Pilots who fly indoors, in gardens and between obstacles need a very small radio-controlled quadcopter that touches walls, furniture and people without harm and flies on. We want a ducted brushless "whoop", sold without cell and video unit, since most buyers own both.

We make components for model aircraft and will build this on our own lines. We also sell spares, so a pilot must be able to replace one motor, one propeller or the electronics with hand tools. These keep to the patterns already in use: motor face with three M1.4 screws on a 6.6 mm circle, 1.5 mm propeller shaft, and electronics on a 26 mm square.

The craft takes one lithium cell, 70 mm long, 15 mm wide and 6.2 to 6.8 mm thick, with a BT2.0 plug. Pilots slide the cell fore and aft to balance the craft. The video unit takes 5 V at up to 1 A through a six-pin plug of 1.0 mm pitch. Its canopy is held by 1.4 mm screws 23.8 mm from the craft's centre, ahead, behind and on both sides. Settings are changed over USB with the cell out. A lost radio link must stop all rotors. It flies in dry air from 0 to 40 °C.

| Target | Value |
|---|---|
| Yearly volume | 30,000 |
| Length and width | 125 mm at most |
| Height without video unit | 20 mm at most |
| Mass without cell and video unit | 32 g at most |
| Payload, cell and video unit | 22 g |
| Supply | 3.8 V nominal, 4.35 V full |
| Mean power in flight | 23 W |
| Thrust in a short climb | at least twice the all-up weight |
| Fall onto a hard floor | 2 m, and flies on |

**Design reasoning**

**What the rotors must lift**

At the mass limit the craft flies at 32 + 22 = 54 g, or 13.5 g per rotor. I aim for 29 g, which gives 51 g in the air and 13 g per rotor in hover. The climb target asks for 27 g per rotor at the limit. A fall from 2 m brings 0.051 × 9.81 × 2 = 1.0 J, which the frame has to absorb by bending.

**Choosing the disc**

The width limit leaves room for propellers of up to about 50 mm. A 45 mm disc has 1,590 mm² and needs an ideal 0.72 W to hover: 0.125 N at an induced speed of √(0.125 / (2 × 1.2 × 0.00159)) = 5.7 m/s. A 40 mm disc needs an eighth more. A 50 mm disc saves a tenth, but a blade scaled up to it has (50 / 45)⁵ = 1.7 times the inertia, and a craft that flies between chairs steers by changing rotor speed. I take 45 mm with three blades.

The duct's bore is 47.6 mm at its lower edge, which leaves 1.3 mm at the tips. It opens into a bell mouth, and the lip is 52.2 mm across. The band runs from 11.5 to 17 mm above the floor, and the blades turn wholly inside that height.

**Fitting cell and ducts past each other**

A cell strapped underneath would add its 6.5 mm to a craft of 18.1 mm and break the height limit. So the cell slides through the middle, under the electronics and below the ducts' bands. There it meets the struts that carry the motors, and this sets both the spacing and the direction of the struts.

Each motor pad hangs on six struts in three pairs. One pair points inward, 28° from the fore-and-aft line, and the motor's leads run between its two struts. A wide opening then faces the cell, which passes the nearest strut by just under 1 mm when centred. With that pair turned to 45°, straight at the middle, a strut would stand over 1.5 mm inside the cell. With the lips touching, one would also stand in the cell. I therefore leave 4.9 mm between neighbouring lips. That gives 57.1 mm between motors, an 80.8 mm diagonal and 109.3 mm overall.

**One moulded frame**

Ducts, struts, tray, posts and canopy bosses are one injection moulding in polypropylene. Separate ducts on a centre plate would add joints where the knocks arrive. Polycarbonate is stiffer, but a third denser: on a frame of about 7 g it takes over 2 g of the 3 g in hand. Polypropylene also bends a long way before it breaks.

The tool has two halves and no slides. Most walls have 0.6 to 2° of draft. Where steel shuts on steel, at the tray's ends and windows and around the board's well, it is 3.5°. The core reaches through windows in the tray's floor to form the undersides of the ledges.

A strut is 1.65 mm wide and about 2 mm deep. At 85 g of peak lift each carries 0.14 N over 18 mm, or 2.5 N mm, and the stress stays under 3 MPa.

**Holding cells of different thickness**

A plain slot for a 6.8 mm cell leaves a 6.2 mm cell 0.6 mm loose. The floor therefore has a leaf bowed up by 1.0 mm, which presses the cell against two flat ledges. The ledges lie 7.0 mm above the floor, as at 6.8 mm the thickest cell would have no clearance, and 6.0 mm above the leaf's crown. The slot has no end stop, because the pilot balances the craft by sliding the cell.

**Motor and propeller torque**

A thin blade would need about 0.7 mN m in hover at 17,500 rpm. Our moulding line fills no polycarbonate wall under 1 mm, so the blades are 1.05 mm thick and ask about 15 % more, 0.8 mN m. The motor gives 1.1 mN m steadily at 3 A and 4.8 mN m at a 12 A peak.

It is wound for 22,000 rpm per volt, or 0.43 mN m per ampere. From 46,000 rpm at 12 A on a full cell, its circuit has (4.35 − 2.09) / 12 = 0.19 Ω. At 30,000 rpm and 38 g of lift it needs 6 A and 1.36 + 6 × 0.19 = 2.5 V. A winding for 11,000 rpm per volt would halve the current, but it takes 2.7 V for that speed alone, twice as much, and leaves less in hand as the cell empties.

The motor is an outrunner that drives the propeller directly. Its six laminations of 0.35 mm have nine teeth and stand 0.2 mm inside twelve magnets. The magnets are glued into a steel ring with a 0.6 mm wall, which closes their field. Two 1.5 × 4 × 2 mm ball bearings sit at the ends of a turned aluminium base. The shaft's shoulder rests on the upper one; a washer and clip under the lower one hold the bell down, with 0.08 mm of end play.

Three crush ribs in the propeller's bore hold about 25 N. At 0.75 mm radius that is 19 mN m, four times the peak torque, and fingers can still pull the propeller off.

**A board shaped like a cross**

The 26 mm square is turned so that its posts stand between the ducts. A square board reaching 2.85 mm past its holes would overlap the lips by 1.5 mm in plan, and could not be lowered between them. So the board is a cross with arms 10.6 mm wide that taper to the posts. It is 1 mm FR4, and carries flight controller, speed controllers, receiver and 5 V converter.

It rides on four hollow silicone grommets, meant to keep rotor vibration from the inertial sensor. Two screws hold it. The posts are 2.2 mm thick, with 0.4 mm or less around the 1.4 mm screws. Posts of 2.8 mm would leave 0.45 mm for rubber and air together in the 3.7 mm holes. Whether the thin posts take their screws repeatedly without splitting is to be tested; if they split, posts and board holes must both grow.

**Wires and bought parts**

Bearings, magnets, clips, screws, plugs and sockets are bought. Three 0.8 mm leads run from each motor to a keyed plug under the board. The two battery leads pass above the cell and snap into clips in the rear beam, which keep them off the cell. The USB socket faces down just behind the tray, and is free once the cell is out.

**Assembly and service**

Each motor is built complete and screwed to its pad from below. The board, with sockets, battery lead and grommets, goes onto the posts and takes its two screws. Then the motor plugs go in, the battery plug is threaded aft under the rear beam, and the propellers are pressed on. Replacing a motor takes one propeller, one plug and three screws.

**Against the brief**

- Volume: not costed. One frame tool without slides, and repeated small parts, help at 30,000 a year; our lines' capacity for 4 × 30,000 = 120,000 motors is to be worked out.
- Length and width: met, 109.3 mm against 125 mm.
- Height: met without the finger guards, 18.1 mm at the video socket. The guards may rise 20 − 17 = 3 mm above the lips; to be checked once they are drawn.
- Mass: open. It is 29 g by estimate without the finger guards, the closer bars and the fuse, which must fit in the remaining 32 − 29 = 3 g; to be weighed.
- Payload and hover: 13 g per rotor at 0.8 mN m, within the steady 1.1; lift to be tested.
- Supply: motors and battery plug are rated for 4.35 V; the board's circuits are to be tested at it.
- Mean power: to be tested. Hover takes about 4 × 2.2 A × 1.21 V = 11 W in the motors, which leaves room for manoeuvres and video.
- Climb: to be tested. The battery plug's 15 A peak allows about 38 g per rotor on a full cell, three times the weight. At 6 A the windings carry twice their steady current, so climbs must be short.
- Fall from 2 m: to be tested. The cell may shift, and the tray's corners may yield. Polypropylene grows brittle near 0 °C, so the craft must be dropped cold as well.
- Touching walls and furniture and flying on: to be tested. A duct that bends by the 1.3 mm to the blade tips must be stiffened.
- Touching people without harm: missed, as a finger can reach the blades from above or below.
- Cell: met for its width, 15 mm in a slot of 16.7 mm, for its length, as the slot is open at both ends, and for its BT2.0 plug. The thickest cell has 7.0 − 6.8 = 0.2 mm of clearance, and the thinnest still bends a new leaf by 6.2 − 6.0 = 0.2 mm. Thicker cells may leave the leaf set lower by more than that, and a thin one then loose, so the height of its bow is to be settled by test. The battery lead's reach with the cell slid aft is to be tested.
- Motor face (three M1.4 on 6.6 mm), shaft (1.5 mm), board holes on a 26 mm square, canopy screws (1.4 mm, 23.8 mm from the centre on four sides), video socket (six pins, 1.0 mm pitch), spares fitted with hand tools, and USB with the cell out, through an adapter lead on the four-pin socket: met.
- 5 V supply, link-loss stop, and the board's temperature in air of 40 °C: to be tested.

I accept some weak spots, but two can hurt someone and must go. The ducts guard the blades from the side only; a finger can reach them from above or below. Each duct needs a clip-on guard above them and closer bars below, too narrow for a finger; gaps, mass and lost lift are to be worked out. The model below has neither these guards nor the fuse asked for here, and all of them must be in before any craft is sold. The leaf relaxes under a cell, so the cell comes out after flying. The thick blades cost torque. The motor plugs bear 12 A only in bursts. In the hardest flying a motor spends 0.4 of the time at this peak, which heats winding and plug like √0.4 × 12 = 7.6 A, against the winding's steady 3 A. The flight controller must therefore limit the bursts; their permitted length is to be worked out. The board relies on the ducts' air and should not lie powered for long without a fan. When it gets too hot, the flight controller cuts the 5 V supply to the video unit, but only with the rotors stopped; the temperature for this, and whether it is enough, are to be found by test. The video plug goes in only with the board lifted off its posts. There is no main fuse or switch; pulling the battery plug isolates the craft. A short could set the cell alight, so the positive lead needs a fuse at the plug that bears the 15 A peak; its rating and voltage drop are to be worked out.

design.py (build123d, millimetres) builds the pieces and their assembly, and ends with product, the parts list, where each made piece names the folder of its shop programs. Its other words: bodies: what moves as one, the first standing still; joins: how the copies of a body hold; joints: a tree, each at 0 in the pose drawn; flexible: thin and springy; cables: drawn only; order: each copy with the way it comes from, and how far; show: about six seconds of the product at work; yearly: how many are made in a year; spec: the ratings, loads, sizes and flows of such a product; drives: what moves each axis; tools: tool points with their payload; balances: it walks, flies, swims or balances. Part 1 of 2:

FILE: design.py
"""Ducted micro quadcopter, 80.8 mm wheelbase, as sold without video unit and cell. The nose points to -x, the left side to -y."""

import copy
import functools
import math

from build123d import *


# ---- Layout
WHEELBASE = 80.8
MOTOR_XY = WHEELBASE / 2 / math.sqrt(2)
POST_SQUARE = 26
POST_R = POST_SQUARE / math.sqrt(2)
LEAD_ANGLE = 28  # between the fore-and-aft line and each motor's lead
# name: side in x, side in y, sense from above, angle of the first blade, angle of the bell's first petal
ROTORS = {
    "front left": (-1, -1, -1, 154, 94),
    "front right": (-1, 1, 1, 326, 20),
    "rear right": (1, 1, -1, 94, 20),
    "rear left": (1, -1, 1, 146, 94),
}

# ---- Frame
DRAFT, SHUT_OFF = 1, 3.5  # the second where steel shuts on steel: the tray's ends and windows, and the board's well
BAND_Z, FRAME_TOP = 11.5, 17  # lower and upper edge of the ducts
BORE_R, BAND_WALL = 23.8, 0.9
FLARE_Z, MOUTH_R = 15.2, 25.2
LIP_R, LIP_T, LIP_EDGE = 26.1, 0.8, 0.25
PAD_Z, PAD_T = 2.6, 2.1
PAD_FLAT, PAD_FILLET, CROTCH_R = 5.4, 2.2, 1.4
PAD_HOLE_D = 3.7  # room for the shaft clip
STRUT_W, STRUT_ROOT, STRUT_SPREAD = 1.65, 2.9, 22  # a pair of struts spreads from a point on its axis
STRUT_PAIRS, STRUT_RISE = (0, 120, 240), 84
STRUT_TOP = ((9, PAD_Z), (13, 2.9), (18.5, 3.9), (21.9, 6), (23.4, 9.2), (23.9, 12))
STRUT_UNDER = ((9, PAD_Z - PAD_T), (13, 0.9), (19, 2.1), (23.2, 4.8), (25.3, 9))
RIB_TOP = (LIP_R - 0.05, FRAME_TOP - LIP_T / 2)  # each strut runs on up the band as a rib, into the lip
STRUT_EDGE, STRUT_BLEND, DECK_BLEND, CROSS_BLEND, BRIDGE_BLEND = 0.3, 0.7, 0.6, 0.9, 4
BRIDGE_AT, BRIDGE_R, BRIDGE_ARC, BRIDGE_T, BRIDGE_Z = 39, 12, 90, 0.9, 12
CROSS_AT, CROSS_T, CROSS_R, CROSS_W = 24.5, 1.7, 14, 10  # the cross walls bow inward, as the bridges do
BOSS_AT, BOSS_D, BOSS_BLEND = 23.8, 3.1, 0.9  # takes a canopy screw
PILOT_D, PILOT_DEPTH, PILOT_MOUTH = 1.1, 4.6, 1.5
SEAT_Z, SEAT_D, SEAT_T = 12.3, 4.4, 1  # the grommets stand on these
SHELF_D = 6  # toward the boss, each seat widens into a shelf under the board's tip
POST_TOP, POST_TIP_D = 16.9, 2
POST_D, POST_TIP_H, POST_ROOT = 2.2, 0.4, 0.35  # inside the grommet
BEAM_T, BEAM_Z = 1.2, 10.4
CLIP_AT, CLIP_MOUTH, CLIP_FOOT, CLIP_SPAN = (4.4, 9.9), 1.1, 8.9, 11.8  # the battery leads snap into the rear beam, above the cell
WELL_R = LIP_R + 0.05  # the board's well keeps this far from each motor

# ---- Battery tray: a bowed leaf in its floor presses the cell up against two flat ledges
SLOT_W, SLOT_H = 16.7, 7.0  # for a 1S cell of 15 x 6.5; it holds 6.2 to 6.8
TRAY_L, TRAY_T, TRAY_Z, TRAY_CORNER, TRAY_INSIDE = 21.6, 0.9, 0.6, 1.3, 0.5
FLOOR_T, FLOOR_RAMP = 1, (1, 0.5)
SLOT_Z = TRAY_Z + FLOOR_T
ROOF_Z = SLOT_Z + SLOT_H
LEAF_L, LEAF_W, LEAF_CROWN, LEAF_BOW, LEAF_BEND = 17, 8.2, 5, 1.0, 8  # a cell of 6.5 bends the leaf by 0.5, a strain of 1 %, and only while it is in
LEDGE_Y, LEDGE_T, LEDGE_RAMP = 4.6, 1, (1.6, 0.6)
NOTCH_L, NOTCH_R, NOTCH_Z = 18.4, 2.8, ROOF_Z + 0.2  # the walls drop beside the motor plugs, and flare up into the hangers
HANGER_T, HANGER_Z, HANGER_FOOT = 1.6, 6.5, 2.3  # webs from the walls to the four innermost struts

# ---- Propeller
PROP_D, BLADES = 45, 3
HUB_D, HUB_H, HUB_EDGE = 4.8, 5, 0.3
HUB_BORE = 1.52  # slides on the 1.5 shaft
RIBS, RIB_W, RIB_L, RIB_BORE = 3, 0.2, 2.3, 1.38  # crush ribs alone grip the shaft: they yield by 0.06 and hold about 25 N, so that fingers pull the propeller off
BLADE_T = 1.05
BLADE_EDGE = 0.9  # both edges thin out over this width, on half an ellipse
BLADE_CAMBER = 0.05  # share of the chord
ROOT_BLEND, TIP_EDGE = 0.6, 0.4
# along the blade; leading edge across and high; trailing edge across and high; thickness
BLADE_ROWS = (
    (0.5, 0.9, 3.2, -1.3, 1.1, 1.2),
    (5.1, 4.7, 4.1, -1.2, 0.9, BLADE_T),
    (9.7, 6.7, 4.4, -1.3, 0.9, BLADE_T),
    (14.3, 6.6, 4.2, -1.7, 1.0, BLADE_T),
    (18.9, 4.6, 3.4, -2.3, 1.2, BLADE_T),
    (23.5, 1.1, 2.4, -3.4, 1.3, BLADE_T),
)

# ---- Motor 1102, 22,000 rpm/V; heights are above its pad, and its lead points along +x
MOTOR_H, SHAFT_FREE = 13.6, 5
SHAFT_D, SHAFT_END = 1.5, 0.15
SHAFT_TAIL = 1.6
JOURNAL_D = SHAFT_D - 0.01  # below the shoulder, so that the shaft slides through both bearings
GROOVE_D, GROOVE_W = 1.2, 0.4  # for DIN 6799 size 1.2, which asks 0.34; 0.4 is the narrowest grooving tool
CLIP_D, CLIP_T = 2.9, 0.3
WASHER_D, WASHER_BORE, WASHER_T = 2.3, 1.6, 0.2
SHOULDER_D, SHOULDER_H = 2.3, 0.4  # on the shaft: the cap is pressed against it, and it rests on the upper inner ring
END_PLAY = 0.08  # set by the distance from shoulder to groove
GROOVE_Z = -WASHER_T - CLIP_T - END_PLAY
BEARING_D, BEARING_W, RACE_D = 4, 2, 2.4  # 681XZZ
BALL_D, BALL_CIRCLE, RACE_GAP = 0.6, 2.75, 0.03
BEARING_SEAT_D = BEARING_D - 0.01
SCREW_CIRCLE, SCREW_D, SCREW_PITCH, SCREW_L = 6.6, 1.4, 0.3, 4  # three M1.4 on 6.6: the 1102 motor face
SCREW_HEAD_D, SCREW_HEAD_H, SCREW_CLEAR = 2.5, 0.5, 1.6
FEET = (60, 180, 300)
FOOT_W, FOOT_H, FOOT_FILLET = 2.9, 2.2, 1.1
COLLAR_D, TUBE_D, TUBE_TOP, TUBE_BORE = 5.6, 4.8, 6, 3.2
LEAD_IN = 0.1
STATOR_D, STATOR_Z, SHEET_T, SHEETS = 11, 3.8, 0.35, 6
TEETH, TOOTH_W, YOKE_D, SHOE_AT, SLOT_MOUTH, SLOT_CORNER = 9, 1, 6.1, 4.85, 0.9, 0.18
STATOR_BORE = TUBE_D + 0.04
COIL_FROM, COIL_TO, COIL_BUILD = 3.2, 4.8, (0.5, 0.8)
AIR_GAP, MAGNETS, MAGNET_ARC, MAGNET_H = 0.2, 12, 25, 2.3
BELL_D, RING_BORE, RING_Z, RING_H = 13.9, 12.7, 3.55, 3.45
SPIGOT_H, SPIGOT_PLAY, RECESS_D, RECESS_H = 1.05, 0.03, 11.8, 1.2
CAP_Z = RING_Z + RING_H - SPIGOT_H
CAP_H = MOTOR_H - SHAFT_FREE - CAP_Z
NAVE_D, NAVE_Z, NAVE_LEAD_IN = 3.4, TUBE_TOP + SHOULDER_H - CAP_Z, 0.15  # hangs into the recess, and guides the shaft over 2.2
CAP_RIM_H, CAP_CHAMFER = 1.55, 0.25
CAP_HUB_R, CAP_CONE_R, CAP_CONE_H = 2.4, 6.5, 1.8
SHAFT_GRIP = 0.02
PETAL_APEX, PETAL_ANGLE, PETAL_BASE, PETAL_TIP_R, PETAL_HEEL_R = 8.2, 24.5, 2, 1.2, 1.05
SPOKE_W, WINDOW_R, WINDOW_CORNER = 0.5, 5.8, 0.55
TERMINAL_D, TERMINAL_T, TONGUE_L, TONGUE_W = 9.9, 0.6, 8, 4
TAIL_R, TAIL_ANGLES, TAIL_D, TAIL_HOLE = 3.93, (-20, 0, 20), 0.5, 0.65  # where the phases come down on the terminal board
SLEEVE_FROM, SLEEVE_TO, SLEEVE_WALL = 5.8, 8.3, 0.25
LEAD_D, LEAD_PITCH = 0.8, 0.9
HOVER_AMPS, STEADY_AMPS, PEAK_AMPS = 2.2, 3, 12  # in the winding; the peak is one motor at full duty on a full cell
BURST_SHARE = 0.4  # of the time at the peak, in the hardest flying

# ---- Main board
BOARD_Z, BOARD_T = 14.2, 1
ARM_W, ARM_SHOULDER, ARM_TIP_R, ARM_FILLET = 10.6, 15, 2.85, 3
GROMMET_D, GROMMET_WAIST, GROMMET_TOP, GROMMET_EDGE, GROMMET_GRIP = 4.4, 3.7, 17.2, 0.25, 0.1  # silicone, 30 Shore A
GROMMET_HOLLOW, GROMMET_LIP = 2.6, 0.6  # only its two ends grip the post, so that the board rides on rubber in shear
TAPPER_L, TAPPER_WASHER_D, TAPPER_WASHER_T, TAPPER_HEAD_D, TAPPER_HEAD_H = 4, 4, 0.4, 2.7, 1.1
SOCKET_AT, SOCKET_PITCH, SOCKET_HOLE = (4.15, 12.35), 1.25, 0.5  # three-pin motor sockets, 1.25 mm pitch
SOCKET_L, SOCKET_W, SOCKET_H, SOCKET_OFFSET, SOCKET_WALL, SOCKET_FLOOR = 5.5, 3.2, 4.2, 0.45, 0.45, 1.2
PLUG_H = 4.2
SH_PITCH, SH_DEPTH, SH_H = 1, 4.25, 2.9  # sockets of 1.0 mm pitch
VIDEO_AT, VIDEO_PINS = (10.6, 1.25), 6  # plugged while the board is off its posts, as the video unit is stacked on it
USB_AT, USB_PINS = (13.9, 0), 4
MINUS_AT, PLUS_AT, POWER_HOLE = (8.3, -4), (10.6, -4), 1.4
ANTENNA_AT = (-14.4, 3.6)

# ---- Battery plug, BT2.0, angled; it lies on the floor behind the slot
POWER_D = 1.3
BT_AT = 37
BT_MOUTH_L, BT_MOUTH_W, BT_MOUTH_H, BT_MOUTH_Z, BT_WALL = 6, 6.8, 4.8, 0.9, 0.45
BT_BODY_L, BT_BODY_W, BT_BODY_H = 3.8, 7.6, 8.6
BT_WIRE_Z, BT_KEY = 7.2, 0.9  # two bevelled corners keep the cell from being plugged in reversed
BT_PIN_D, BT_PITCH = 1, 3.2

ON_FLOOR = (Align.CENTER, Align.CENTER, Align.MIN)
HANGING = (Align.CENTER, Align.CENTER, Align.MAX)


def lean(height, degrees=DRAFT):
    return height * math.tan(math.radians(degrees))


def polar(radius, degrees):
    return radius * math.cos(math.radians(degrees)), radius * math.sin(math.radians(degrees))


def upright(*points):
    """A section in the plane of x and z."""
    with BuildSketch(Plane.XZ) as section:
        Polygon(*points, align=None)
    return section.sketch


def lead_heading(name):
    sx, sy, *_ = ROTORS[name]
    x, y = polar(1, LEAD_ANGLE)
    return math.degrees(math.atan2(-sy * y, -sx * x))


def duct_places():
    """Each duct's x axis points to the middle, along the pair of struts between which the motor's lead runs."""
    return [Location((sx * MOTOR_XY, sy * MOTOR_XY, 0), (0, 0, lead_heading(name))) for name, (sx, sy, *_) in ROTORS.items()]


# ---------------------------------------------------------------- frame


def band_section():
    """The duct's wall: a slightly tapered bore, a bell mouth and a lip."""
    flare = (BORE_R + lean(FLARE_Z - BAND_Z, 2), FLARE_Z)
    neck = (flare[0] + BAND_WALL, FLARE_Z + 0.3)
    with BuildSketch(Plane.XZ) as section:
        with BuildLine():
            bore = Line((BORE_R, BAND_Z), flare)
            TangentArc(flare, (MOUTH_R, FRAME_TOP), tangent=bore % 1)
            Line((MOUTH_R, FRAME_TOP), (LIP_R - LIP_EDGE, FRAME_TOP))
            RadiusArc((LIP_R - LIP_EDGE, FRAME_TOP), (LIP_R, FRAME_TOP - LIP_EDGE), 2 * LIP_EDGE)
            Polyline((LIP_R, FRAME_TOP - LIP_EDGE), (LIP_R, FRAME_TOP - LIP_T), (MOUTH_R, FRAME_TOP - LIP_T), neck, (BORE_R + BAND_WALL, BAND_Z), (BORE_R, BAND_Z))
        make_face()
    return section.sketch


def strut_curve(points, rise=polar(1, STRUT_RISE)):
    """From the motor's axis outward: level, then sweeping up toward the band."""
    with BuildLine() as curve:
        Line((0, points[0][1]), points[0])
        Spline(*points, tangents=((1, 0), rise))
    return curve.line


def strut_back():
    with BuildLine() as curve:
        add(strut_curve(STRUT_UNDER, Vector(RIB_TOP) - Vector(STRUT_UNDER[-1])))
        Line(STRUT_UNDER[-1], RIB_TOP)
    return curve.line


def bowl_section():
    """The bowl from which pad and struts are cut; its rim runs up the outside of the band as the struts' ribs."""
    with BuildSketch(Plane.XZ) as section:
        with BuildLine():
            add(strut_curve(STRUT_TOP))
            add(strut_back())
            Polyline(STRUT_TOP[-1], (BORE_R + BAND_WALL * 0.7, STRUT_TOP[-1][1]), (BORE_R + BAND_WALL * 0.7, FLARE_Z), (MOUTH_R - 0.2, RIB_TOP[1]), RIB_TOP)
            Line((0, PAD_Z), (0, PAD_Z - PAD_T))
        make_face()
    return section.sketch


def strut_windows():
    """The two openings beside a pair of struts that points along +x: the narrow one within the pair, the wide one toward the next pair."""
    reach, spread = 3 * LIP_R, math.radians(STRUT_SPREAD)
    crotch = STRUT_ROOT + STRUT_W / 2 / math.sin(spread)
    outer = STRUT_ROOT - STRUT_W / 2 / math.sin(spread)
    along = Vector(*polar(1, STRUT_SPREAD))
    facing = Vector(*polar(1, 60))
    corner = Vector(outer, 0) + along * ((PAD_FLAT - outer * facing.X) / along.dot(facing))
    across = lambda p: facing * 2 * p.dot(facing) - p
    with BuildSketch() as narrow:
        Polygon((crotch, 0), (crotch + reach * along.X, -reach * along.Y), (crotch + reach * along.X, reach * along.Y), align=None)
        fillet(narrow.vertices().sort_by(Axis.X)[0], CROTCH_R)
    with BuildSketch() as wide:
        Polygon(corner, corner + along * reach, across(corner + along * reach), across(corner), align=None)
        fillet(wide.vertices().sort_by_distance((0, 0, 0))[:2], PAD_FILLET)
    return narrow.sketch, wide.sketch


def along_strut(pair, side):
    """A place at a strut's root, with x along the strut."""
    return Rot(0, 0, pair) * Pos(STRUT_ROOT, 0, 0) * Rot(0, 0, side * STRUT_SPREAD)


def strut_blend():
    """The two fillets between a strut along +x and the band's lower edge; they start just inside both."""
    half, top = STRUT_W / 2 + lean(BAND_Z) - 0.03, BAND_Z + 0.03
    with BuildSketch(Plane.YZ) as section:
        with Locations((0, top)):
            Rectangle(2 * (half + STRUT_BLEND), 2 * STRUT_BLEND)
        with Locations((0, top - STRUT_BLEND)):
            with GridLocations(2 * (half + STRUT_BLEND), 0, 2, 1):
                Circle(STRUT_BLEND, mode=Mode.SUBTRACT)
    return section.sketch


@functools.cache
def duct():
    outline = [*strut_curve(STRUT_TOP).edges(), *strut_back().edges()]
    on_outline = lambda p: min(edge.distance_to((math.hypot(p.X, p.Y), p.Z)) for edge in outline) < 1e-3
    round_axis = lambda edge: edge.geom_type == GeomType.CIRCLE and math.hypot(edge.arc_center.X, edge.arc_center.Y) < 1e-3
    with BuildPart() as blends:
        with Locations(*[along_strut(pair, side) for pair in STRUT_PAIRS for side in (-1, 1)]):
            add(extrude(strut_blend(), amount=LIP_R, mode=Mode.PRIVATE))
        with BuildSketch():
            Circle(BORE_R + BAND_WALL - 0.05)
            Circle(BORE_R + 0.1, mode=Mode.SUBTRACT)
        extrude(amount=FRAME_TOP, mode=Mode.INTERSECT)
    with BuildPart() as part:
        revolve(bowl_section(), Axis.Z)
        for window in strut_windows():
            cutter = extrude(window, amount=FRAME_TOP, taper=DRAFT, mode=Mode.PRIVATE)
            for angle in STRUT_PAIRS:
                add(cutter, rotation=(0, 0, angle), mode=Mode.SUBTRACT)
        fillet([edge for edge in part.edges() if on_outline(edge @ 0.5) and not round_axis(edge)], STRUT_EDGE)
        revolve(band_section(), Axis.Z)
        add(blends.part)
        Cylinder(PAD_HOLE_D / 2, PAD_Z, align=ON_FLOOR, mode=Mode.SUBTRACT)
        with PolarLocations(SCREW_CIRCLE / 2, len(FEET), FEET[0]):
            Cylinder(SCREW_CLEAR / 2, PAD_Z, align=ON_FLOOR, mode=Mode.SUBTRACT)
    return part.part


def board_well(floor, clear=WELL_R):
    """The room between the four lips, down to that height."""
    reach, depth = BOSS_AT - BOSS_D / 2 - 0.4, FRAME_TOP + 1 - floor
    with BuildPart() as well:
        with BuildSketch(Plane.XY.offset(FRAME_TOP + 1)):
            Rectangle(2 * reach, 2 * reach)
        extrude(amount=-depth, taper=SHUT_OFF)
        with Locations(*[Pos(0, 0, floor) * place for place in duct_places()]):
            Cone(clear + lean(depth, SHUT_OFF), clear, depth, align=ON_FLOOR, mode=Mode.SUBTRACT)
    return well.part


def slot_section(half_width, floor, corner, top):
    with BuildSketch(Plane.YZ) as section:
        wide = half_width + lean(top - floor)
        Polygon((-half_width, floor), (half_width, floor), (wide, top), (-wide, top), align=None)
        fillet(section.vertices().group_by(Axis.Y)[0], corner)
    return section.sketch


def tray_section(less=0):
    """The tray seen from the side: its ends lean out from the floor."""
    half = lambda z: TRAY_L / 2 - less + lean(z - SLOT_Z, SHUT_OFF)
    return upright((-half(0), 0), (half(0), 0), (half(FRAME_TOP), FRAME_TOP), (-half(FRAME_TOP), FRAME_TOP))


def notch_section(wider=0):
    with BuildSketch(Plane.XZ) as section:
        half, floor = NOTCH_L / 2 + wider, NOTCH_Z - wider
        top = half + lean(FRAME_TOP - floor, SHUT_OFF)
        Polygon((-half, floor), (half, floor), (top, FRAME_TOP), (-top, FRAME_TOP), align=None)
        fillet(section.vertices().group_by(Axis.Y)[0], NOTCH_R + wider)
    return section.sketch


def leaf_section(under, top):
    """The floor's bow, between the faces that lie at these heights at its ends."""
    run = ((-LEAF_L / 2 - 1, 0), (-LEAF_L / 2, 0), (-LEAF_CROWN / 2, LEAF_BOW), (LEAF_CROWN / 2, LEAF_BOW), (LEAF_L / 2, 0), (LEAF_L / 2 + 1, 0))
    with BuildSketch(Plane.XZ) as section:
        Polygon(*[(x, under + rise) for x, rise in run], *[(x, top + rise) for x, rise in run[::-1]], align=None)
        fillet(section.vertices().filter_by(lambda v: abs(v.X) <= LEAF_L / 2), LEAF_BEND)
    return section.sketch


def window_section(top, wider=0):
    """The floor's windows, seen from the side, carried up to that height."""
    half = lambda z: LEAF_L / 2 + wider - lean(z - SLOT_Z, SHUT_OFF)
    return upright((-half(0), 0), (half(0), 0), (half(top), top), (-half(top), top))


def ledge():
    """One of the two on the +y side: it reaches in from the wall, with a ramp at each end, over a window through which the core forms its underside."""
    wall, top, (ramp_l, ramp_h) = SLOT_W / 2, ROOF_Z + LEDGE_T, LEDGE_RAMP
    end = LEAF_L / 2 - lean(SLOT_H, SHUT_OFF)
    with BuildPart() as part:
        with BuildSketch(Plane.YZ):
            Polygon((wall + lean(SLOT_H, DRAFT * 0.7), TRAY_Z + FLOOR_T / 2), (wall + TRAY_T / 2, TRAY_Z + FLOOR_T / 2), (wall + TRAY_T, ROOF_Z), (wall + TRAY_T / 2, top),
                    (LEDGE_Y, top), (LEDGE_Y, ROOF_Z), (wall, ROOF_Z), align=None)
        extrude(amount=LEAF_L, both=True)
        extrude(window_section(top), amount=SLOT_W, both=True, mode=Mode.INTERSECT)
        for side in (-1, 1):
            ramp = upright((side * (end - ramp_l), ROOF_Z), (side * end, ROOF_Z), (side * end, ROOF_Z + ramp_h))
            extrude(ramp, amount=wall, both=True, mode=Mode.SUBTRACT)
    return part.part


def hanger():
    """A web in line with a strut, from the strut's back to beyond the tray's wall; it runs out down that wall, and up the rib into the lip."""
    foot = HANGER_T / 2 - lean(FRAME_TOP - HANGER_FOOT, DRAFT * 0.6)
    back = STRUT_UNDER[-1][0] - STRUT_ROOT
    with BuildPart() as part:
        with BuildSketch(Plane.YZ):
            Polygon((-foot, HANGER_FOOT), (foot, HANGER_FOOT), (HANGER_T / 2, FRAME_TOP), (-HANGER_T / 2, FRAME_TOP), align=None)
        extrude(amount=2 * LIP_R)
        side = upright((back - 1.3, HANGER_Z), (back + 2, HANGER_FOOT + 0.1), (back + 3, HANGER_FOOT + 0.1), (back + 3, RIB_TOP[1]), (back + 0.3, RIB_TOP[1]))
        extrude(side, amount=HANGER_T, both=True, mode=Mode.INTERSECT)
    return part.part


def post_outline(less=0):
    """Radius and height from the seat up: a chamfered root, the shank, and a tapered tip."""
    height = POST_TOP - SEAT_Z
    root, shoulder = (POST_D - less) / 2, (POST_D - less) / 2 - lean(height - POST_TIP_H, DRAFT * 0.6)
    return [(root + POST_ROOT, 0), (root, POST_ROOT), (shoulder, height - POST_TIP_H), ((POST_TIP_D - less) / 2, height)]


def web(thick, wide, bottom, top, edge=0):
    """An upright wall across x, drafted downward."""
    foot = thick / 2 - lean(top - bottom, DRAFT * 0.6)
    with BuildPart() as wall:
        extrude(upright((-foot, bottom), (foot, bottom), (thick / 2, top), (-thick / 2, top)), amount=wide / 2, both=True)
        if edge:
            fillet(wall.edges().filter_by(Axis.Y).group_by(Axis.Z)[0], edge)
    return wall.part


def bridge():
    slim = lean(FRAME_TOP - BRIDGE_Z, DRAFT * 0.6)
    with BuildPart() as wall:
        revolve(upright((BRIDGE_R + slim, BRIDGE_Z), (BRIDGE_R + BRIDGE_T - slim, BRIDGE_Z), (BRIDGE_R + BRIDGE_T, FRAME_TOP), (BRIDGE_R, FRAME_TOP)), Axis.Z, BRIDGE_ARC)
    return Pos(BRIDGE_AT + BRIDGE_R, 0, 0) * Rot(0, 0, 180 - BRIDGE_ARC / 2) * wall.part


def corner_outline(z, slim=0):
    """The cross wall on +x and its boss, blended into one; slim comes off all round."""
    with BuildSketch(Plane.XY.offset(z)) as outline:
        with Locations((CROSS_AT + CROSS_R, 0)):
            Circle(CROSS_R + CROSS_T / 2 - slim)
            Circle(CROSS_R - CROSS_T / 2 + slim, mode=Mode.SUBTRACT)
        Rectangle(2 * CROSS_AT + CROSS_R, CROSS_W, mode=Mode.INTERSECT)
        with Locations((BOSS_AT, 0)):
            Circle(BOSS_D / 2 - slim)
        with Locations((CROSS_AT + CROSS_R, 0)):
            Circle(CROSS_R - CROSS_T / 2 + slim, mode=Mode.SUBTRACT)
        fillet(outline.vertices().filter_by(lambda v: v.X < CROSS_AT and 0.1 < abs(v.Y) < BOSS_D), BOSS_BLEND + slim)
    return outline.sketch


def corner_wall():
    with BuildPart() as wall:
        loft([corner_outline(BAND_Z, lean(FRAME_TOP - BAND_Z)), corner_outline(FRAME_TOP)], ruled=True)
    return wall.part


def deck():
    """The blends, as thick as the lips, where bridge and cross wall on +x meet the two ducts."""
    motors = [(MOTOR_XY, side * MOTOR_XY) for side in (-1, 1)]
    rim = LIP_R - LIP_EDGE - 0.05
    with BuildSketch(Plane.XY.offset(FRAME_TOP)) as outline:
        with Locations((BRIDGE_AT + BRIDGE_R, 0)):
            Circle(BRIDGE_R + BRIDGE_T)
            Circle(BRIDGE_R, mode=Mode.SUBTRACT)
        Rectangle(2 * (BRIDGE_AT + BRIDGE_R / 2), 2 * LIP_R, mode=Mode.INTERSECT)
        add(corner_outline(0))
        with Locations(*motors):
            Circle(rim)
        corners = lambda first, last: outline.vertices().filter_by(lambda v: first < v.X < last and 0.1 < abs(v.Y) < BRIDGE_R)
        fillet(corners(BRIDGE_AT, BRIDGE_AT + BRIDGE_R).group_by(Axis.X)[-1], BRIDGE_BLEND)
        fillet(corners(CROSS_AT + BOSS_D, BRIDGE_AT + BRIDGE_R).group_by(Axis.X)[0], DECK_BLEND)
        fillet(corners(CROSS_AT, CROSS_AT + BOSS_D), CROSS_BLEND)
        fillet(corners(BOSS_AT, CROSS_AT).group_by(Axis.X)[-1], CROSS_BLEND)
        with Locations(*motors):
            Circle(rim - 0.2, mode=Mode.SUBTRACT)
    return outline.sketch


def lead_clips():
    """Two eyes for the battery leads, each with a narrower mouth below."""
    y, z = CLIP_AT
    with BuildSketch(Plane.YZ.offset(POST_R)) as eyes:
        with Locations((-y, z), (y, z)):
            Circle(POWER_D / 2 + 0.03)
            Polygon((-CLIP_MOUTH / 2, 0), (-CLIP_MOUTH / 2, -POWER_D / 2), (-POWER_D, -1.5 * POWER_D), (POWER_D, -1.5 * POWER_D), (CLIP_MOUTH / 2, -POWER_D / 2), (CLIP_MOUTH / 2, 0), align=None)
    return eyes.sketch


@functools.cache
def battery_tray():
    """A channel that hangs on the four innermost struts. A cell of 6.5 bends the leaf with about 5 N, and slides at 3 to 6 N."""
    wall, (ramp_l, ramp_h) = SLOT_W / 2, FLOOR_RAMP
    with BuildPart() as tray:
        extrude(slot_section(wall + TRAY_T, TRAY_Z, TRAY_CORNER, SEAT_Z), amount=TRAY_L, both=True)
        extrude(tray_section(), amount=SLOT_W, both=True, mode=Mode.INTERSECT)
        for place, (sx, sy, *_) in zip(duct_places(), ROTORS.values()):
            add(place * along_strut(0, sx * sy) * hanger())
        extrude(slot_section(wall, SLOT_Z, TRAY_INSIDE, FRAME_TOP), amount=TRAY_L, both=True, mode=Mode.SUBTRACT)
        extrude(notch_section(), amount=SLOT_W, both=True, mode=Mode.SUBTRACT)
        # The floor is opened between two end straps, and bridged by the leaf.
        extrude(window_section(ROOF_Z), amount=wall + lean(SLOT_H, DRAFT * 0.7), both=True, mode=Mode.SUBTRACT)
        extrude(leaf_section(TRAY_Z, SLOT_Z), amount=LEAF_W / 2, both=True)
        with PolarLocations(0, 2):
            add(ledge())
        for side in (-1, 1):
            ramp = upright((side * (TRAY_L / 2 - ramp_l), SLOT_Z), (side * TRAY_L / 2, SLOT_Z), (side * TRAY_L / 2, SLOT_Z - ramp_h))
            extrude(ramp, amount=wall - TRAY_INSIDE - 0.1, both=True, mode=Mode.SUBTRACT)
    return tray.part


@functools.cache
def make_frame():
    slim = lean(PILOT_DEPTH / 2, DRAFT * 0.7)
    with BuildPart() as post:
        revolve(upright((0, 0), *post_outline(), (0, POST_TOP - SEAT_Z)), Axis.Z)
    with BuildPart() as frame:
        # Between each two ducts: a curved bridge, a cross wall with a boss, and a beam for the post.
        with PolarLocations(0, 4):
            add(bridge())
            add(corner_wall())
        with PolarLocations(POST_R, 4):
            add(web(BEAM_T, 14, BEAM_Z, FRAME_TOP - LIP_T / 2, BEAM_T * 0.35))
        with Locations(*[Pos(0, 0, BAND_Z) * place for place in duct_places()]):
            Cone(BORE_R + BAND_WALL * 0.6 + 3, BORE_R + BAND_WALL * 0.6, 3, align=HANGING, mode=Mode.SUBTRACT)
        with Locations((POST_R, 0, 0)):
            add(web(BEAM_T, CLIP_SPAN, CLIP_FOOT, FRAME_TOP - LIP_T / 2, BEAM_T * 0.35))
        extrude(lead_clips(), amount=BEAM_T, both=True, mode=Mode.SUBTRACT)
        with Locations(*duct_places()):
            Cylinder(BORE_R + BAND_WALL * 0.6, FRAME_TOP, align=ON_FLOOR, mode=Mode.SUBTRACT)
            with Locations((0, 0, FLARE_Z)):
                Cone(BORE_R + BAND_WALL / 2, MOUTH_R + 0.2, FRAME_TOP - FLARE_Z, align=ON_FLOOR, mode=Mode.SUBTRACT)
        add(battery_tray())
        add(board_well(SEAT_Z), mode=Mode.SUBTRACT)
        blends = extrude(deck(), amount=-LIP_T + 0.05, mode=Mode.PRIVATE)
        with PolarLocations(0, 4):
            add(blends)
        with PolarLocations(POST_R, 4):
            with Locations((0, 0, SEAT_Z)):
                Cylinder(SEAT_D / 2, SEAT_T, align=HANGING)
                Cylinder(SHELF_D / 2, SEAT_T, 180, rotation=(0, 0, -90), align=(Align.CENTER, Align.MIN, Align.MAX))
                add(post.part)
            with Locations((0, 0, POST_TOP)):
                Cone(PILOT_D / 2 - slim, PILOT_D / 2 + slim, PILOT_DEPTH, align=HANGING, mode=Mode.SUBTRACT)
                Cone(PILOT_MOUTH / 2 - slim, PILOT_MOUTH / 2, POST_TIP_H, align=HANGING, mode=Mode.SUBTRACT)
        with PolarLocations(BOSS_AT, 4):
            with Locations((0, 0, BAND_Z)):
                Cone(PILOT_D / 2 + 2 * slim, PILOT_D / 2 - slim, FRAME_TOP - BAND_Z, align=ON_FLOOR, mode=Mode.SUBTRACT)
        for place in duct_places():
            add(place * copy.deepcopy(duct()))
    return frame.part


# ---------------------------------------------------------------- propellers


def mean_line(row, hand):
    """The blade's arched mean line, between the roundings of its two edges."""
    x, lead_y, lead_z, trail_y, trail_z, _ = row
    lead, trail = Vector(x, hand * lead_y, lead_z), Vector(x, hand * trail_y, trail_z)
    edge = (trail - lead).normalized() * BLADE_EDGE
    arch = BLADE_CAMBER * (trail - lead - edge * 2).length * (1 - x / PROP_D)
    return Edge.make_three_point_arc(lead + edge, (lead + trail) / 2 + Vector(0, 0, arch), trail - edge)


def blade_section(row, hand):
    """A cambered plate with an elliptical nose and tail."""
    line = mean_line(row, hand)
    upper, lower = ([line @ share + (line % share).cross(Vector(hand, 0, 0)) * side * row[-1] / 2 for share in (0, 0.5, 1)] for side in (1, -1))
    nose, tail = (line % 0) * (-BLADE_EDGE * 4 / 3), (line % 1) * (BLADE_EDGE * 4 / 3)
    with BuildLine() as outline:
        ThreePointArc(*upper[::-1])
        Bezier(upper[0], upper[0] + nose, lower[0] + nose, lower[0])
        ThreePointArc(*lower)
        Bezier(lower[-1], lower[-1] + tail, upper[-1] + tail, upper[-1])
    return Face(Wire(outline.edges()))


def at_radius(radius):
    """Picks the edges that lie on a cylinder about z."""
    return lambda edge: all(abs(math.hypot((edge @ t).X, (edge @ t).Y) - radius) < 0.01 for t in (0, 0.5, 1))


@functools.cache
def propeller(hand):
    """hand 1 turns anticlockwise from above, -1 clockwise."""
    with BuildPart() as blade:
        loft([blade_section(row, hand) for row in BLADE_ROWS])
        Cylinder(PROP_D / 2, 4 * HUB_H, rotation=(0, 0, 180), mode=Mode.INTERSECT)
        fillet(blade.edges().filter_by(at_radius(PROP_D / 2)), TIP_EDGE)
    with BuildPart() as prop:
        Cylinder(HUB_D / 2, HUB_H, rotation=(0, 0, 72 * hand), align=ON_FLOOR)
        fillet(prop.edges().sort_by(Axis.Z)[-1], HUB_EDGE)
        with PolarLocations(0, BLADES):
            add(blade.part)
        fillet(prop.edges().filter_by(GeomType.BSPLINE).filter_by(at_radius(HUB_D / 2)), ROOT_BLEND)
        Cylinder(HUB_BORE / 2, HUB_H, align=ON_FLOOR, mode=Mode.SUBTRACT)
        with Locations((0, 0, HUB_H)):
            with PolarLocations(HUB_BORE / 2, RIBS, 60):
                Box(RIB_W, RIB_W, RIB_L, align=HANGING)
        Cylinder(RIB_BORE / 2, HUB_H, align=ON_FLOOR, mode=Mode.SUBTRACT)
        Cone(SHAFT_D / 2 + 0.2, SHAFT_D / 2 - 0.1, 0.4, align=ON_FLOOR, mode=Mode.SUBTRACT)
    return prop.part


def make_propeller_ccw():
    return propeller(1)


def make_propeller_cw():
    return propeller(-1)


# ---------------------------------------------------------------- motor, fixed part


def feet_outline():
    waist = COLLAR_D / 2 + 0.1
    with BuildSketch() as feet:
        Circle(waist)
        with PolarLocations(SCREW_CIRCLE / 4, len(FEET), FEET[0]):
            SlotCenterToCenter(SCREW_CIRCLE / 2, FOOT_W)
        fillet(feet.vertices().filter_by(lambda v: abs(Vector(v).length - waist) < 1e-3 and abs(v.Y) > 0.1), FOOT_FILLET)
    return feet.sketch


@functools.cache
def make_motor_base():
    seat, bore = BEARING_SEAT_D / 2, TUBE_BORE / 2
    with BuildPart() as base:
        extrude(feet_outline(), amount=FOOT_H)
        revolve(upright((0, FOOT_H), (COLLAR_D / 2, FOOT_H), (COLLAR_D / 2, STATOR_Z), (TUBE_D / 2, STATOR_Z), (TUBE_D / 2, TUBE_TOP - LEAD_IN), (TUBE_D / 2 - LEAD_IN, TUBE_TOP), (0, TUBE_TOP)), Axis.Z)
        # A bearing seat with a shoulder at each end
        revolve(upright((0, 0), (seat + LEAD_IN, 0), (seat, LEAD_IN), (seat, BEARING_W), (bore, BEARING_W), (bore, TUBE_TOP - BEARING_W), (seat, TUBE_TOP - BEARING_W),
                       (seat, TUBE_TOP - LEAD_IN), (seat + LEAD_IN, TUBE_TOP), (0, TUBE_TOP)), Axis.Z, mode=Mode.SUBTRACT)
        with PolarLocations(SCREW_CIRCLE / 2, len(FEET), FEET[0]):
            Cylinder(SCREW_D / 2, FOOT_H, align=ON_FLOOR, mode=Mode.SUBTRACT)
    return base.part


def stator_slot():
    """Corners of the slot that lies between the tooth along +x and the next; it runs out past the rim."""
    half = 180 / TEETH
    root = Vector(math.sqrt((YOKE_D / 2) ** 2 - (TOOTH_W / 2) ** 2), TOOTH_W / 2)
    middle, aside = Vector(*polar(1, half)), Vector(*polar(1, half - 90))
    lip = middle * ((SHOE_AT - SLOT_MOUTH / 2 * aside.X) / middle.X) + aside * SLOT_MOUTH / 2
    side = [root, Vector(SHOE_AT, TOOTH_W / 2), lip, middle * (STATOR_D / 2 + 0.4) + aside * SLOT_MOUTH / 2]
    return [(p.X, p.Y) for p in side + [middle * 2 * p.dot(middle) - p for p in side[::-1]]]


@functools.cache
def make_lamination():
    with BuildSketch() as slot:
        Polygon(*stator_slot(), align=None)
        fillet(slot.vertices(), SLOT_CORNER)
    with BuildPart() as sheet:
        with BuildSketch():
            Circle(STATOR_D / 2)
            Circle(STATOR_BORE / 2, mode=Mode.SUBTRACT)
            with PolarLocations(0, TEETH):
                add(slot.sketch, mode=Mode.SUBTRACT)
        extrude(amount=SHEET_T)
    return sheet.part


@functools.cache
def make_winding():
    """Nine coils, the links between them under the stack, and three tails; z = 0 is the stack's underside."""
    stack = SHEETS * SHEET_T
    with BuildPart() as coil:
        for x, build in zip((COIL_FROM, COIL_TO), COIL_BUILD):
            with BuildSketch(Plane.YZ.offset(x)):
                with Locations((0, stack / 2)):
                    RectangleRounded(TOOTH_W + 2 * build, stack + 1.5 * build + 0.2, build)
        loft(ruled=True)
        with Locations((COIL_FROM, 0, 0)):
            Box(2 * COIL_TO, TOOTH_W + 0.1, stack, align=ON_FLOOR, mode=Mode.SUBTRACT)
    with BuildPart() as winding:
        with PolarLocations(0, TEETH):
            add(coil.part)
        with BuildSketch(Plane.XY.offset(-0.75)):
            Circle(TAIL_R + 0.3)
            Circle(TAIL_R - 0.3, mode=Mode.SUBTRACT)
        extrude(amount=0.4)
        with Locations(*[(*polar(TAIL_R, angle), FOOT_H - STATOR_Z) for angle in TAIL_ANGLES]):
            Cylinder(TAIL_D / 2, STATOR_Z - FOOT_H - 0.7, align=ON_FLOOR)
    return winding.part


@functools.cache
def make_terminal_board():
    with BuildPart() as board:
        with BuildSketch() as outline:
            Circle(TERMINAL_D / 2)
            Rectangle(TONGUE_L, TONGUE_W, align=(Align.MIN, Align.CENTER))
            fillet(outline.vertices().filter_by(lambda v: abs(v.Y) > 1), 0.6)
            Circle(COLLAR_D / 2 + 0.1, mode=Mode.SUBTRACT)
            with Locations(*[polar(TAIL_R, angle) for angle in TAIL_ANGLES]):
                Circle(TAIL_HOLE / 2, mode=Mode.SUBTRACT)
        extrude(amount=TERMINAL_T)
    return board.part


@functools.cache
def make_lead_sleeve():
    """Shrunk over the terminal board's tongue and the three joints under it; z = 0 is the board's underside."""
    high = TERMINAL_T + LEAD_D + 0.1
    with BuildPart() as sleeve:
        with BuildSketch(Plane.YZ.offset(SLEEVE_FROM)):
            with Locations((0, TERMINAL_T - high / 2)):
                RectangleRounded(TONGUE_W + 2 * SLEEVE_WALL, high + 2 * SLEEVE_WALL, 0.45)
            with Locations((0, TERMINAL_T / 2)):
                Rectangle(TONGUE_W, TERMINAL_T, mode=Mode.SUBTRACT)
            with Locations((0, TERMINAL_T - high / 2)):
                Rectangle(2 * LEAD_PITCH + LEAD_D + 0.4, high, mode=Mode.SUBTRACT)
        extrude(amount=SLEEVE_TO - SLEEVE_FROM)
    return sleeve.part


def ring(outer, inner, height, edge=0):
    with BuildPart() as part:
        with BuildSketch():
            Circle(outer / 2)
            Circle(inner / 2, mode=Mode.SUBTRACT)
        extrude(amount=height)
        if edge:
            chamfer(part.edges().filter_by(GeomType.CIRCLE), edge)
    return part.part


def make_bearing_outer():
    with BuildPart() as outer:
        add(ring(BEARING_D, RACE_D + 2 * RACE_GAP, BEARING_W, LEAD_IN))
        with Locations((0, 0, BEARING_W / 2)):
            Torus(BALL_CIRCLE / 2, BALL_D / 2 + RACE_GAP, mode=Mode.SUBTRACT)
    return outer.part


def make_bearing_inner():
    """With its row of balls, which locates it in the outer ring; the shaft slides in its bore, so the bell lifts off without its clip."""
    with BuildPart() as inner:
        add(ring(RACE_D, SHAFT_D, BEARING_W, 0.05))
        with Locations((0, 0, BEARING_W / 2)):
            Torus(BALL_CIRCLE / 2, BALL_D / 2)
    return inner.part


def cross_recess(top, across, depth):
    with BuildPart() as recess:
        with Locations((0, 0, top)):
            for angle in (0, 90):
                Box(across, across / 4, depth, rotation=(0, 0, angle), align=HANGING)
            Cone(across / 6, across / 2, depth, align=HANGING, mode=Mode.INTERSECT)
    return recess.part


@functools.cache
def make_motor_screw():
    with BuildPart() as screw:
        Cylinder(SCREW_HEAD_D / 2, SCREW_HEAD_H, align=ON_FLOOR)
        fillet(screw.edges().sort_by(Axis.Z)[-1], 0.2)
        Cylinder(SCREW_D / 2, SCREW_L, align=HANGING)
        chamfer(screw.edges().sort_by(Axis.Z)[0], 0.15)
        add(cross_recess(SCREW_HEAD_H, 1.5, 0.6), mode=Mode.SUBTRACT)
    return screw.part


# ---------------------------------------------------------------- motor, turning part


def petal(inset=0):
    """A petal of the cap along +x; inset by the spoke's width it is the petal's window."""
    slope = math.tan(math.radians(PETAL_ANGLE))
    apex, base = PETAL_APEX - inset / math.sin(math.radians(PETAL_ANGLE)), PETAL_BASE + inset
    with BuildSketch() as outline:
        Polygon((apex, 0), (base, (apex - base) * slope), (base, -(apex - base) * slope), align=None)
        fillet(outline.vertices().group_by(Axis.X)[0], PETAL_HEEL_R - inset)
        fillet(outline.vertices().sort_by(Axis.X)[-1], PETAL_TIP_R - inset)
    return outline.sketch


def fan_window(inset=0):
    """The wide window between two petals, about -x."""
    with BuildSketch() as room:
        Circle(WINDOW_R - WINDOW_CORNER)
        Circle(CAP_HUB_R + 0.1 + WINDOW_CORNER, mode=Mode.SUBTRACT)
        with PolarLocations(0, 3):
            add(petal(-WINDOW_CORNER), mode=Mode.SUBTRACT)
    return Face(room.faces().sort_by(Axis.X)[0].outer_wire().offset_2d(WINDOW_CORNER - inset))


def cap_section():
    spigot = (RING_BORE - SPIGOT_PLAY) / 2
    return [(spigot - LEAD_IN, 0), (spigot, LEAD_IN), (spigot, SPIGOT_H), (BELL_D / 2, SPIGOT_H), (BELL_D / 2, CAP_RIM_H - CAP_CHAMFER), (BELL_D / 2 - CAP_CHAMFER, CAP_RIM_H),
            (CAP_CONE_R, CAP_RIM_H), (CAP_CONE_R, CAP_CONE_H), (CAP_HUB_R, CAP_H)]


@functools.cache
def make_bell_cap():
    bore = (SHAFT_D - SHAFT_GRIP) / 2
    with BuildPart() as cap:
        revolve(upright((bore, NAVE_Z + NAVE_LEAD_IN), (bore + NAVE_LEAD_IN, NAVE_Z), (NAVE_D / 2, NAVE_Z), (NAVE_D / 2, RECESS_H), (RECESS_D / 2, RECESS_H), (RECESS_D / 2, 0),
                        *cap_section(), (bore, CAP_H)), Axis.Z)
        with BuildSketch():
            with PolarLocations(0, 3):
                add(petal(SPOKE_W))
                add(fan_window())
        extrude(amount=CAP_H, mode=Mode.SUBTRACT)
        # The rim is sunk between the petals, which stand proud of it.
        with BuildSketch(Plane.XY.offset(CAP_RIM_H)):
            Circle(BELL_D / 2)
            Circle(WINDOW_R - 2 * WINDOW_CORNER, mode=Mode.SUBTRACT)
            with PolarLocations(0, 3):
                add(petal(), mode=Mode.SUBTRACT)
        extrude(amount=CAP_H, mode=Mode.SUBTRACT)
    return cap.part


def make_flux_ring():
    return ring(BELL_D, RING_BORE, RING_H, 0.05)


@functools.cache
def make_magnet():
    inner = STATOR_D / 2 + AIR_GAP
    with BuildPart() as magnet:
        revolve(upright((inner, 0), (RING_BORE / 2 - 0.02, 0), (RING_BORE / 2 - 0.02, MAGNET_H), (inner, MAGNET_H)), Axis.Z, MAGNET_ARC)
    return magnet.part


@functools.cache
def make_shaft():
    """z = 0 is the motor's underside."""
    with BuildPart() as shaft:
        with Locations((0, 0, -SHAFT_TAIL)):
            Cylinder(JOURNAL_D / 2, TUBE_TOP + SHAFT_TAIL, align=ON_FLOOR)
        with Locations((0, 0, TUBE_TOP)):
            Cylinder(SHOULDER_D / 2, SHOULDER_H, align=ON_FLOOR)
            Cylinder(SHAFT_D / 2, MOTOR_H - TUBE_TOP, align=ON_FLOOR)
        ends = shaft.edges().filter_by(GeomType.CIRCLE).sort_by(Axis.Z)
        chamfer([ends[0], ends[-1]], SHAFT_END)
        with BuildSketch(Plane.XY.offset(GROOVE_Z)):
            Circle(SHAFT_D)
            Circle(GROOVE_D / 2, mode=Mode.SUBTRACT)
        extrude(amount=GROOVE_W, mode=Mode.SUBTRACT)
    return shaft.part


def make_thrust_washer():
    return ring(WASHER_D, WASHER_BORE, WASHER_T)


@functools.cache
def make_shaft_clip():
    with BuildPart() as clip:
        with BuildSketch():
            Circle(CLIP_D / 2)
            Circle(GROOVE_D / 2, mode=Mode.SUBTRACT)
            Polygon((0, 0.5), (0, -0.5), (0.6, -0.5), (CLIP_D, -1.2), (CLIP_D, 1.2), (0.6, 0.5), align=None, mode=Mode.SUBTRACT)
        extrude(amount=CLIP_T)
    return clip.part

# ---------------------------------------------------------------- board and its fittings


def socket_pins():
    """For each rotor, the three holes of its socket."""
    return {name: [(sx * SOCKET_AT[0], sy * (SOCKET_AT[1] + k * SOCKET_PITCH)) for k in (-1, 0, 1)] for name, (sx, sy, *_) in ROTORS.items()}


def board_outline():
    """A cross whose arms taper to a round tip at each grommet."""
    shoulder = Vector(ARM_SHOULDER, ARM_W / 2) - Vector(POST_R, 0)
    touch = math.degrees(math.atan2(shoulder.Y, shoulder.X) - math.acos(ARM_TIP_R / shoulder.length))
    tip_x, tip_y = polar(ARM_TIP_R, touch)
    with BuildSketch() as arm:
        with BuildLine():
            Polyline((POST_R + tip_x, tip_y), (ARM_SHOULDER, ARM_W / 2), (0, ARM_W / 2), (0, -ARM_W / 2), (ARM_SHOULDER, -ARM_W / 2), (POST_R + tip_x, -tip_y))
            ThreePointArc((POST_R + tip_x, -tip_y), (POST_R + ARM_TIP_R, 0), (POST_R + tip_x, tip_y))
        make_face()
    with BuildSketch() as cross:
        with PolarLocations(0, 4):
            add(arm.sketch)
        fillet(cross.vertices().sort_by_distance((0, 0, 0))[:4], ARM_FILLET)
    return cross.sketch


@functools.cache
def make_main_board():
    with BuildPart() as board:
        with BuildSketch():
            add(board_outline())
            with PolarLocations(POST_R, 4):
                Circle(GROMMET_WAIST / 2, mode=Mode.SUBTRACT)
            with Locations(*[pin for pins in socket_pins().values() for pin in pins]):
                Circle(SOCKET_HOLE / 2, mode=Mode.SUBTRACT)
            with Locations(MINUS_AT, PLUS_AT):
                Circle(POWER_HOLE / 2, mode=Mode.SUBTRACT)
        extrude(amount=BOARD_T)
    return board.part


def grommet_bore(past=0):
    """A lip at each end, a little tighter than the post, and a hollow between them; it runs that far and 1 mm more past both ends."""
    foot, root, shoulder, tip = post_outline(GROMMET_GRIP)
    hollow, step, top = GROMMET_HOLLOW / 2, (GROMMET_HOLLOW - POST_D) / 2, GROMMET_TOP - SEAT_Z + past + 1
    upper = (shoulder[0], shoulder[1] - GROMMET_LIP / 3)
    return upright((0, -past - 1), (foot[0], -past - 1), foot, root, (root[0], GROMMET_LIP), (hollow, GROMMET_LIP + step), (hollow, upper[1] - step), upper, shoulder, tip,
                   (tip[0] - lean(past + 1), top), (0, top))


@functools.cache
def make_grommet():
    with BuildPart() as grommet:
        Cylinder(GROMMET_D / 2, GROMMET_TOP - SEAT_Z, align=ON_FLOOR)
        fillet(grommet.edges().filter_by(GeomType.CIRCLE), GROMMET_EDGE)
        with BuildSketch(Plane.XY.offset(BOARD_Z - SEAT_Z)):
            Circle(GROMMET_D)
            Circle(GROMMET_WAIST / 2, mode=Mode.SUBTRACT)
        extrude(amount=BOARD_T, mode=Mode.SUBTRACT)
        revolve(grommet_bore(), Axis.Z, mode=Mode.SUBTRACT)
    return grommet.part


@functools.cache
def make_board_screw():
    with BuildPart() as screw:
        Cylinder(TAPPER_HEAD_D / 2, TAPPER_HEAD_H, align=ON_FLOOR)
        fillet(screw.edges().sort_by(Axis.Z)[-1], 0.55)
        Cylinder(TAPPER_WASHER_D / 2, TAPPER_WASHER_T, align=ON_FLOOR)
        Cylinder(SCREW_D / 2, TAPPER_L, align=HANGING)
        chamfer(screw.edges().sort_by(Axis.Z)[0], 0.35)
        add(cross_recess(TAPPER_HEAD_H, 1.9, 0.8), mode=Mode.SUBTRACT)
    return screw.part


@functools.cache
def make_motor_socket():
    """Hangs under the board; the pins stand in a row along y and come up through it."""
    with BuildPart() as socket:
        with Locations((-SOCKET_OFFSET, 0, 0)):
            Box(SOCKET_W, SOCKET_L, SOCKET_H, align=HANGING)
            with Locations((0, 0, -SOCKET_FLOOR)):
                Box(SOCKET_W - 2 * SOCKET_WALL, SOCKET_L - 2 * SOCKET_WALL, SOCKET_H, align=HANGING, mode=Mode.SUBTRACT)
            with Locations((-SOCKET_W / 2, 0, -SOCKET_FLOOR)):
                Box(2 * SOCKET_WALL, 1, SOCKET_H, align=HANGING, mode=Mode.SUBTRACT)  # keyway
        with GridLocations(0, SOCKET_PITCH, 1, 3):
            with Locations((0, 0, BOARD_T + 0.9)):
                Cylinder(0.2, BOARD_T + 0.9 + SOCKET_H - 0.8, align=HANGING)
    return socket.part


@functools.cache
def make_motor_plug():
    """In the socket's coordinates, pushed home."""
    with BuildPart() as plug:
        with Locations((-SOCKET_OFFSET, 0, -SOCKET_FLOOR)):
            Box(SOCKET_W - 2 * SOCKET_WALL, SOCKET_L - 2 * SOCKET_WALL, PLUG_H, align=HANGING)
            with Locations((-SOCKET_W / 2 + SOCKET_WALL, 0, 0)):
                Box(2 * SOCKET_WALL, 0.9, PLUG_H, align=HANGING)  # key
        with Locations((-SOCKET_OFFSET, 0, -SOCKET_FLOOR - PLUG_H)):
            Box(SOCKET_W - 2 * SOCKET_WALL, SOCKET_L, 0.7, align=ON_FLOOR)
        with GridLocations(0, SOCKET_PITCH, 1, 3):
            Cylinder(0.2, SOCKET_H - 0.6, align=HANGING, mode=Mode.SUBTRACT)
            with Locations((0, 0, -SOCKET_FLOOR - PLUG_H)):
                Cylinder(LEAD_D / 2 + 0.05, 1, align=ON_FLOOR, mode=Mode.SUBTRACT)
    return plug.part


@functools.cache
def make_video_socket():
    """Side entry: the mouth faces +y, and the contacts come down the back between ribs."""
    length = (VIDEO_PINS + 2) * SH_PITCH
    with BuildPart() as socket:
        Box(length, SH_DEPTH, SH_H, align=ON_FLOOR)
        with Locations((0, SH_DEPTH / 2, 0.5)):
            Box(length - 1.4, 6, SH_H - 0.9, align=ON_FLOOR, mode=Mode.SUBTRACT)
        with Locations((0, -SH_DEPTH / 2, 0)):
            with GridLocations(length, 0, 2, 1):
                Box(1.2, 1.4, SH_H, align=ON_FLOOR, mode=Mode.SUBTRACT)
            with GridLocations(SH_PITCH, 0, VIDEO_PINS, 1):
                Box(0.45, 0.9, SH_H - 0.4, align=ON_FLOOR, mode=Mode.SUBTRACT)
                Box(0.2, 1.5, 0.2, align=ON_FLOOR)
        with Locations((0, -0.2, SH_H / 2)):
            with GridLocations(SH_PITCH, 0, VIDEO_PINS, 1):
                Box(0.2, 2.4, 0.5)
    return socket.part


@functools.cache
def make_usb_socket():
    """Top entry, hanging under the board, so that the adapter's cable plugs in through the empty battery slot."""
    length = (USB_PINS + 2) * SH_PITCH
    with BuildPart() as socket:
        Box(SH_H, length, SH_DEPTH, align=HANGING)
        with Locations((0, 0, -1.2)):
            Box(SH_H - 0.9, length - 1.4, SH_DEPTH, align=HANGING, mode=Mode.SUBTRACT)
        with GridLocations(0, SH_PITCH, 1, USB_PINS):
            Box(0.5, 0.2, 3.4, align=HANGING)
            with Locations((-SH_H / 2, 0, 0)):
                Box(1.2, 0.2, 0.2, align=HANGING)
    return socket.part


@functools.cache
def make_battery_plug():
    """The mouth faces -x; the wires leave the body above it."""
    with BuildPart() as plug:
        Box(BT_BODY_L, BT_BODY_W, BT_BODY_H, align=(Align.MIN, Align.CENTER, Align.MIN))
        fillet(plug.edges(), 0.4)
        with BuildSketch(Plane.YZ) as mouth:
            with Locations((0, BT_MOUTH_Z + BT_MOUTH_H / 2)):
                Rectangle(BT_MOUTH_W, BT_MOUTH_H)
            chamfer(mouth.vertices().group_by(Axis.Y)[-1], BT_KEY)
            offset(amount=-BT_WALL, mode=Mode.SUBTRACT)
        extrude(amount=-BT_MOUTH_L)
        with BuildSketch(Plane.YZ):
            with Locations((0, BT_MOUTH_Z + BT_MOUTH_H / 2)):
                with GridLocations(BT_PITCH, 0, 2, 1):
                    Circle(BT_PIN_D / 2)
        extrude(amount=-BT_MOUTH_L + 1.5)
        with BuildSketch(Plane.YZ):
            with Locations((0, BT_WIRE_Z)):
                with GridLocations(BT_PITCH, 0, 2, 1):
                    Circle(POWER_D / 2 + 0.05)
        extrude(amount=1.5, mode=Mode.SUBTRACT)
    return plug.part


# ---------------------------------------------------------------- places


def on_motor(name, z, angle):
    sx, sy, *_ = ROTORS[name]
    return Location((sx * MOTOR_XY, sy * MOTOR_XY, PAD_Z + z), (0, 0, angle))


def on_stators(*heights):
    return [on_motor(name, z, lead_heading(name)) for name in ROTORS for z in heights]


def on_bells(*heights):
    return [on_motor(name, z, ROTORS[name][4]) for name in ROTORS for z in heights]


def prop_places(hand):
    return [on_motor(name, MOTOR_H - SHAFT_FREE, blade) for name, (_, _, sense, blade, _) in ROTORS.items() if sense == hand]


SOCKET_PLACES = [Location((sx * SOCKET_AT[0], sy * SOCKET_AT[1], BOARD_Z), (0, 0, 0 if sx > 0 else 180)) for sx, sy, *_ in ROTORS.values()]
POSTS = [polar(POST_R, angle) for angle in (0, 90, 180, 270)]
BEARING_HEIGHTS = (0, TUBE_TOP - BEARING_W)

if __name__ == "__main__":
    outer_ring, inner_ring, flux_ring, washer = make_bearing_outer(), make_bearing_inner(), make_flux_ring(), make_thrust_washer()
    assembly = Compound(children=[
        Location() * make_frame(),  # Frame-1
        *[place * make_motor_base() for place in on_stators(0)],  # Motor base
        *[place * outer_ring for place in on_stators(*BEARING_HEIGHTS)],  # Bearing outer ring
        *[place * inner_ring for place in on_stators(*BEARING_HEIGHTS)],  # Bearing inner ring
        *[place * make_terminal_board() for place in on_stators(FOOT_H)],  # Terminal board
        *[place * make_lead_sleeve() for place in on_stators(FOOT_H)],  # Lead sleeve
        *[place * make_lamination() for place in on_stators(*[STATOR_Z + k * SHEET_T for k in range(SHEETS)])],  # Stator lamination
        *[place * make_winding() for place in on_stators(STATOR_Z)],  # Stator winding
        *[place * make_shaft() for place in on_bells(0)],  # Motor shaft
        *[place * make_bell_cap() for place in on_bells(CAP_Z)],  # Bell cap
        *[place * flux_ring for place in on_bells(RING_Z)],  # Rotor flux ring
        *[place * Rot(0, 0, k * 360 / MAGNETS) * make_magnet() for place in on_bells(CAP_Z - MAGNET_H) for k in range(MAGNETS)],  # Rotor magnet
        *[place * washer for place in on_bells(-WASHER_T)],  # Thrust washer
        *[place * make_shaft_clip() for place in on_bells(GROOVE_Z)],  # Shaft clip
        *[place * Pos(*polar(SCREW_CIRCLE / 2, angle), 0) * Rot(180, 0, 0) * make_motor_screw() for place in on_stators(-PAD_T) for angle in FEET],  # Motor screw
        *[place * make_propeller_cw() for place in prop_places(-1)],  # Propeller CW
        *[place * make_propeller_ccw() for place in prop_places(1)],  # Propeller CCW
        Location((0, 0, BOARD_Z)) * make_main_board(),  # Main board-1
        *[Location((x, y, SEAT_Z)) * make_grommet() for x, y in POSTS],  # Grommet
        *[Location((x, y, POST_TOP), (0, 0, 20)) * make_board_screw() for x, y in POSTS[::2]],  # Board screw
        *[place * make_motor_socket() for place in SOCKET_PLACES],  # Motor socket
        *[place * make_motor_plug() for place in SOCKET_PLACES],  # Motor plug
        Location((*VIDEO_AT, BOARD_Z + BOARD_T)) * make_video_socket(),  # Video socket-1
        Location((*USB_AT, BOARD_Z)) * make_usb_socket(),  # USB socket-1
        Location((BT_AT, 0, 0)) * make_battery_plug(),  # Battery plug-1
    ])


# ---------------------------------------------------------------- product


def of_motor(piece, motor, each=1):
    """The copies of a piece that belong to motor 1 to 4."""
    return [f"{piece}-{(motor - 1) * each + k}" for k in range(1, each + 1)]


def prop_of(motor):
    return f"Propeller {'CW' if motor % 2 else 'CCW'}-{(motor + 1) // 2}"


def rotor_body(m):
    return [f"Motor shaft-{m}", f"Bell cap-{m}", f"Rotor flux ring-{m}", *of_motor("Rotor magnet", m, MAGNETS), *of_motor("Bearing inner ring", m, 2),
            f"Thrust washer-{m}", f"Shaft clip-{m}", prop_of(m)]
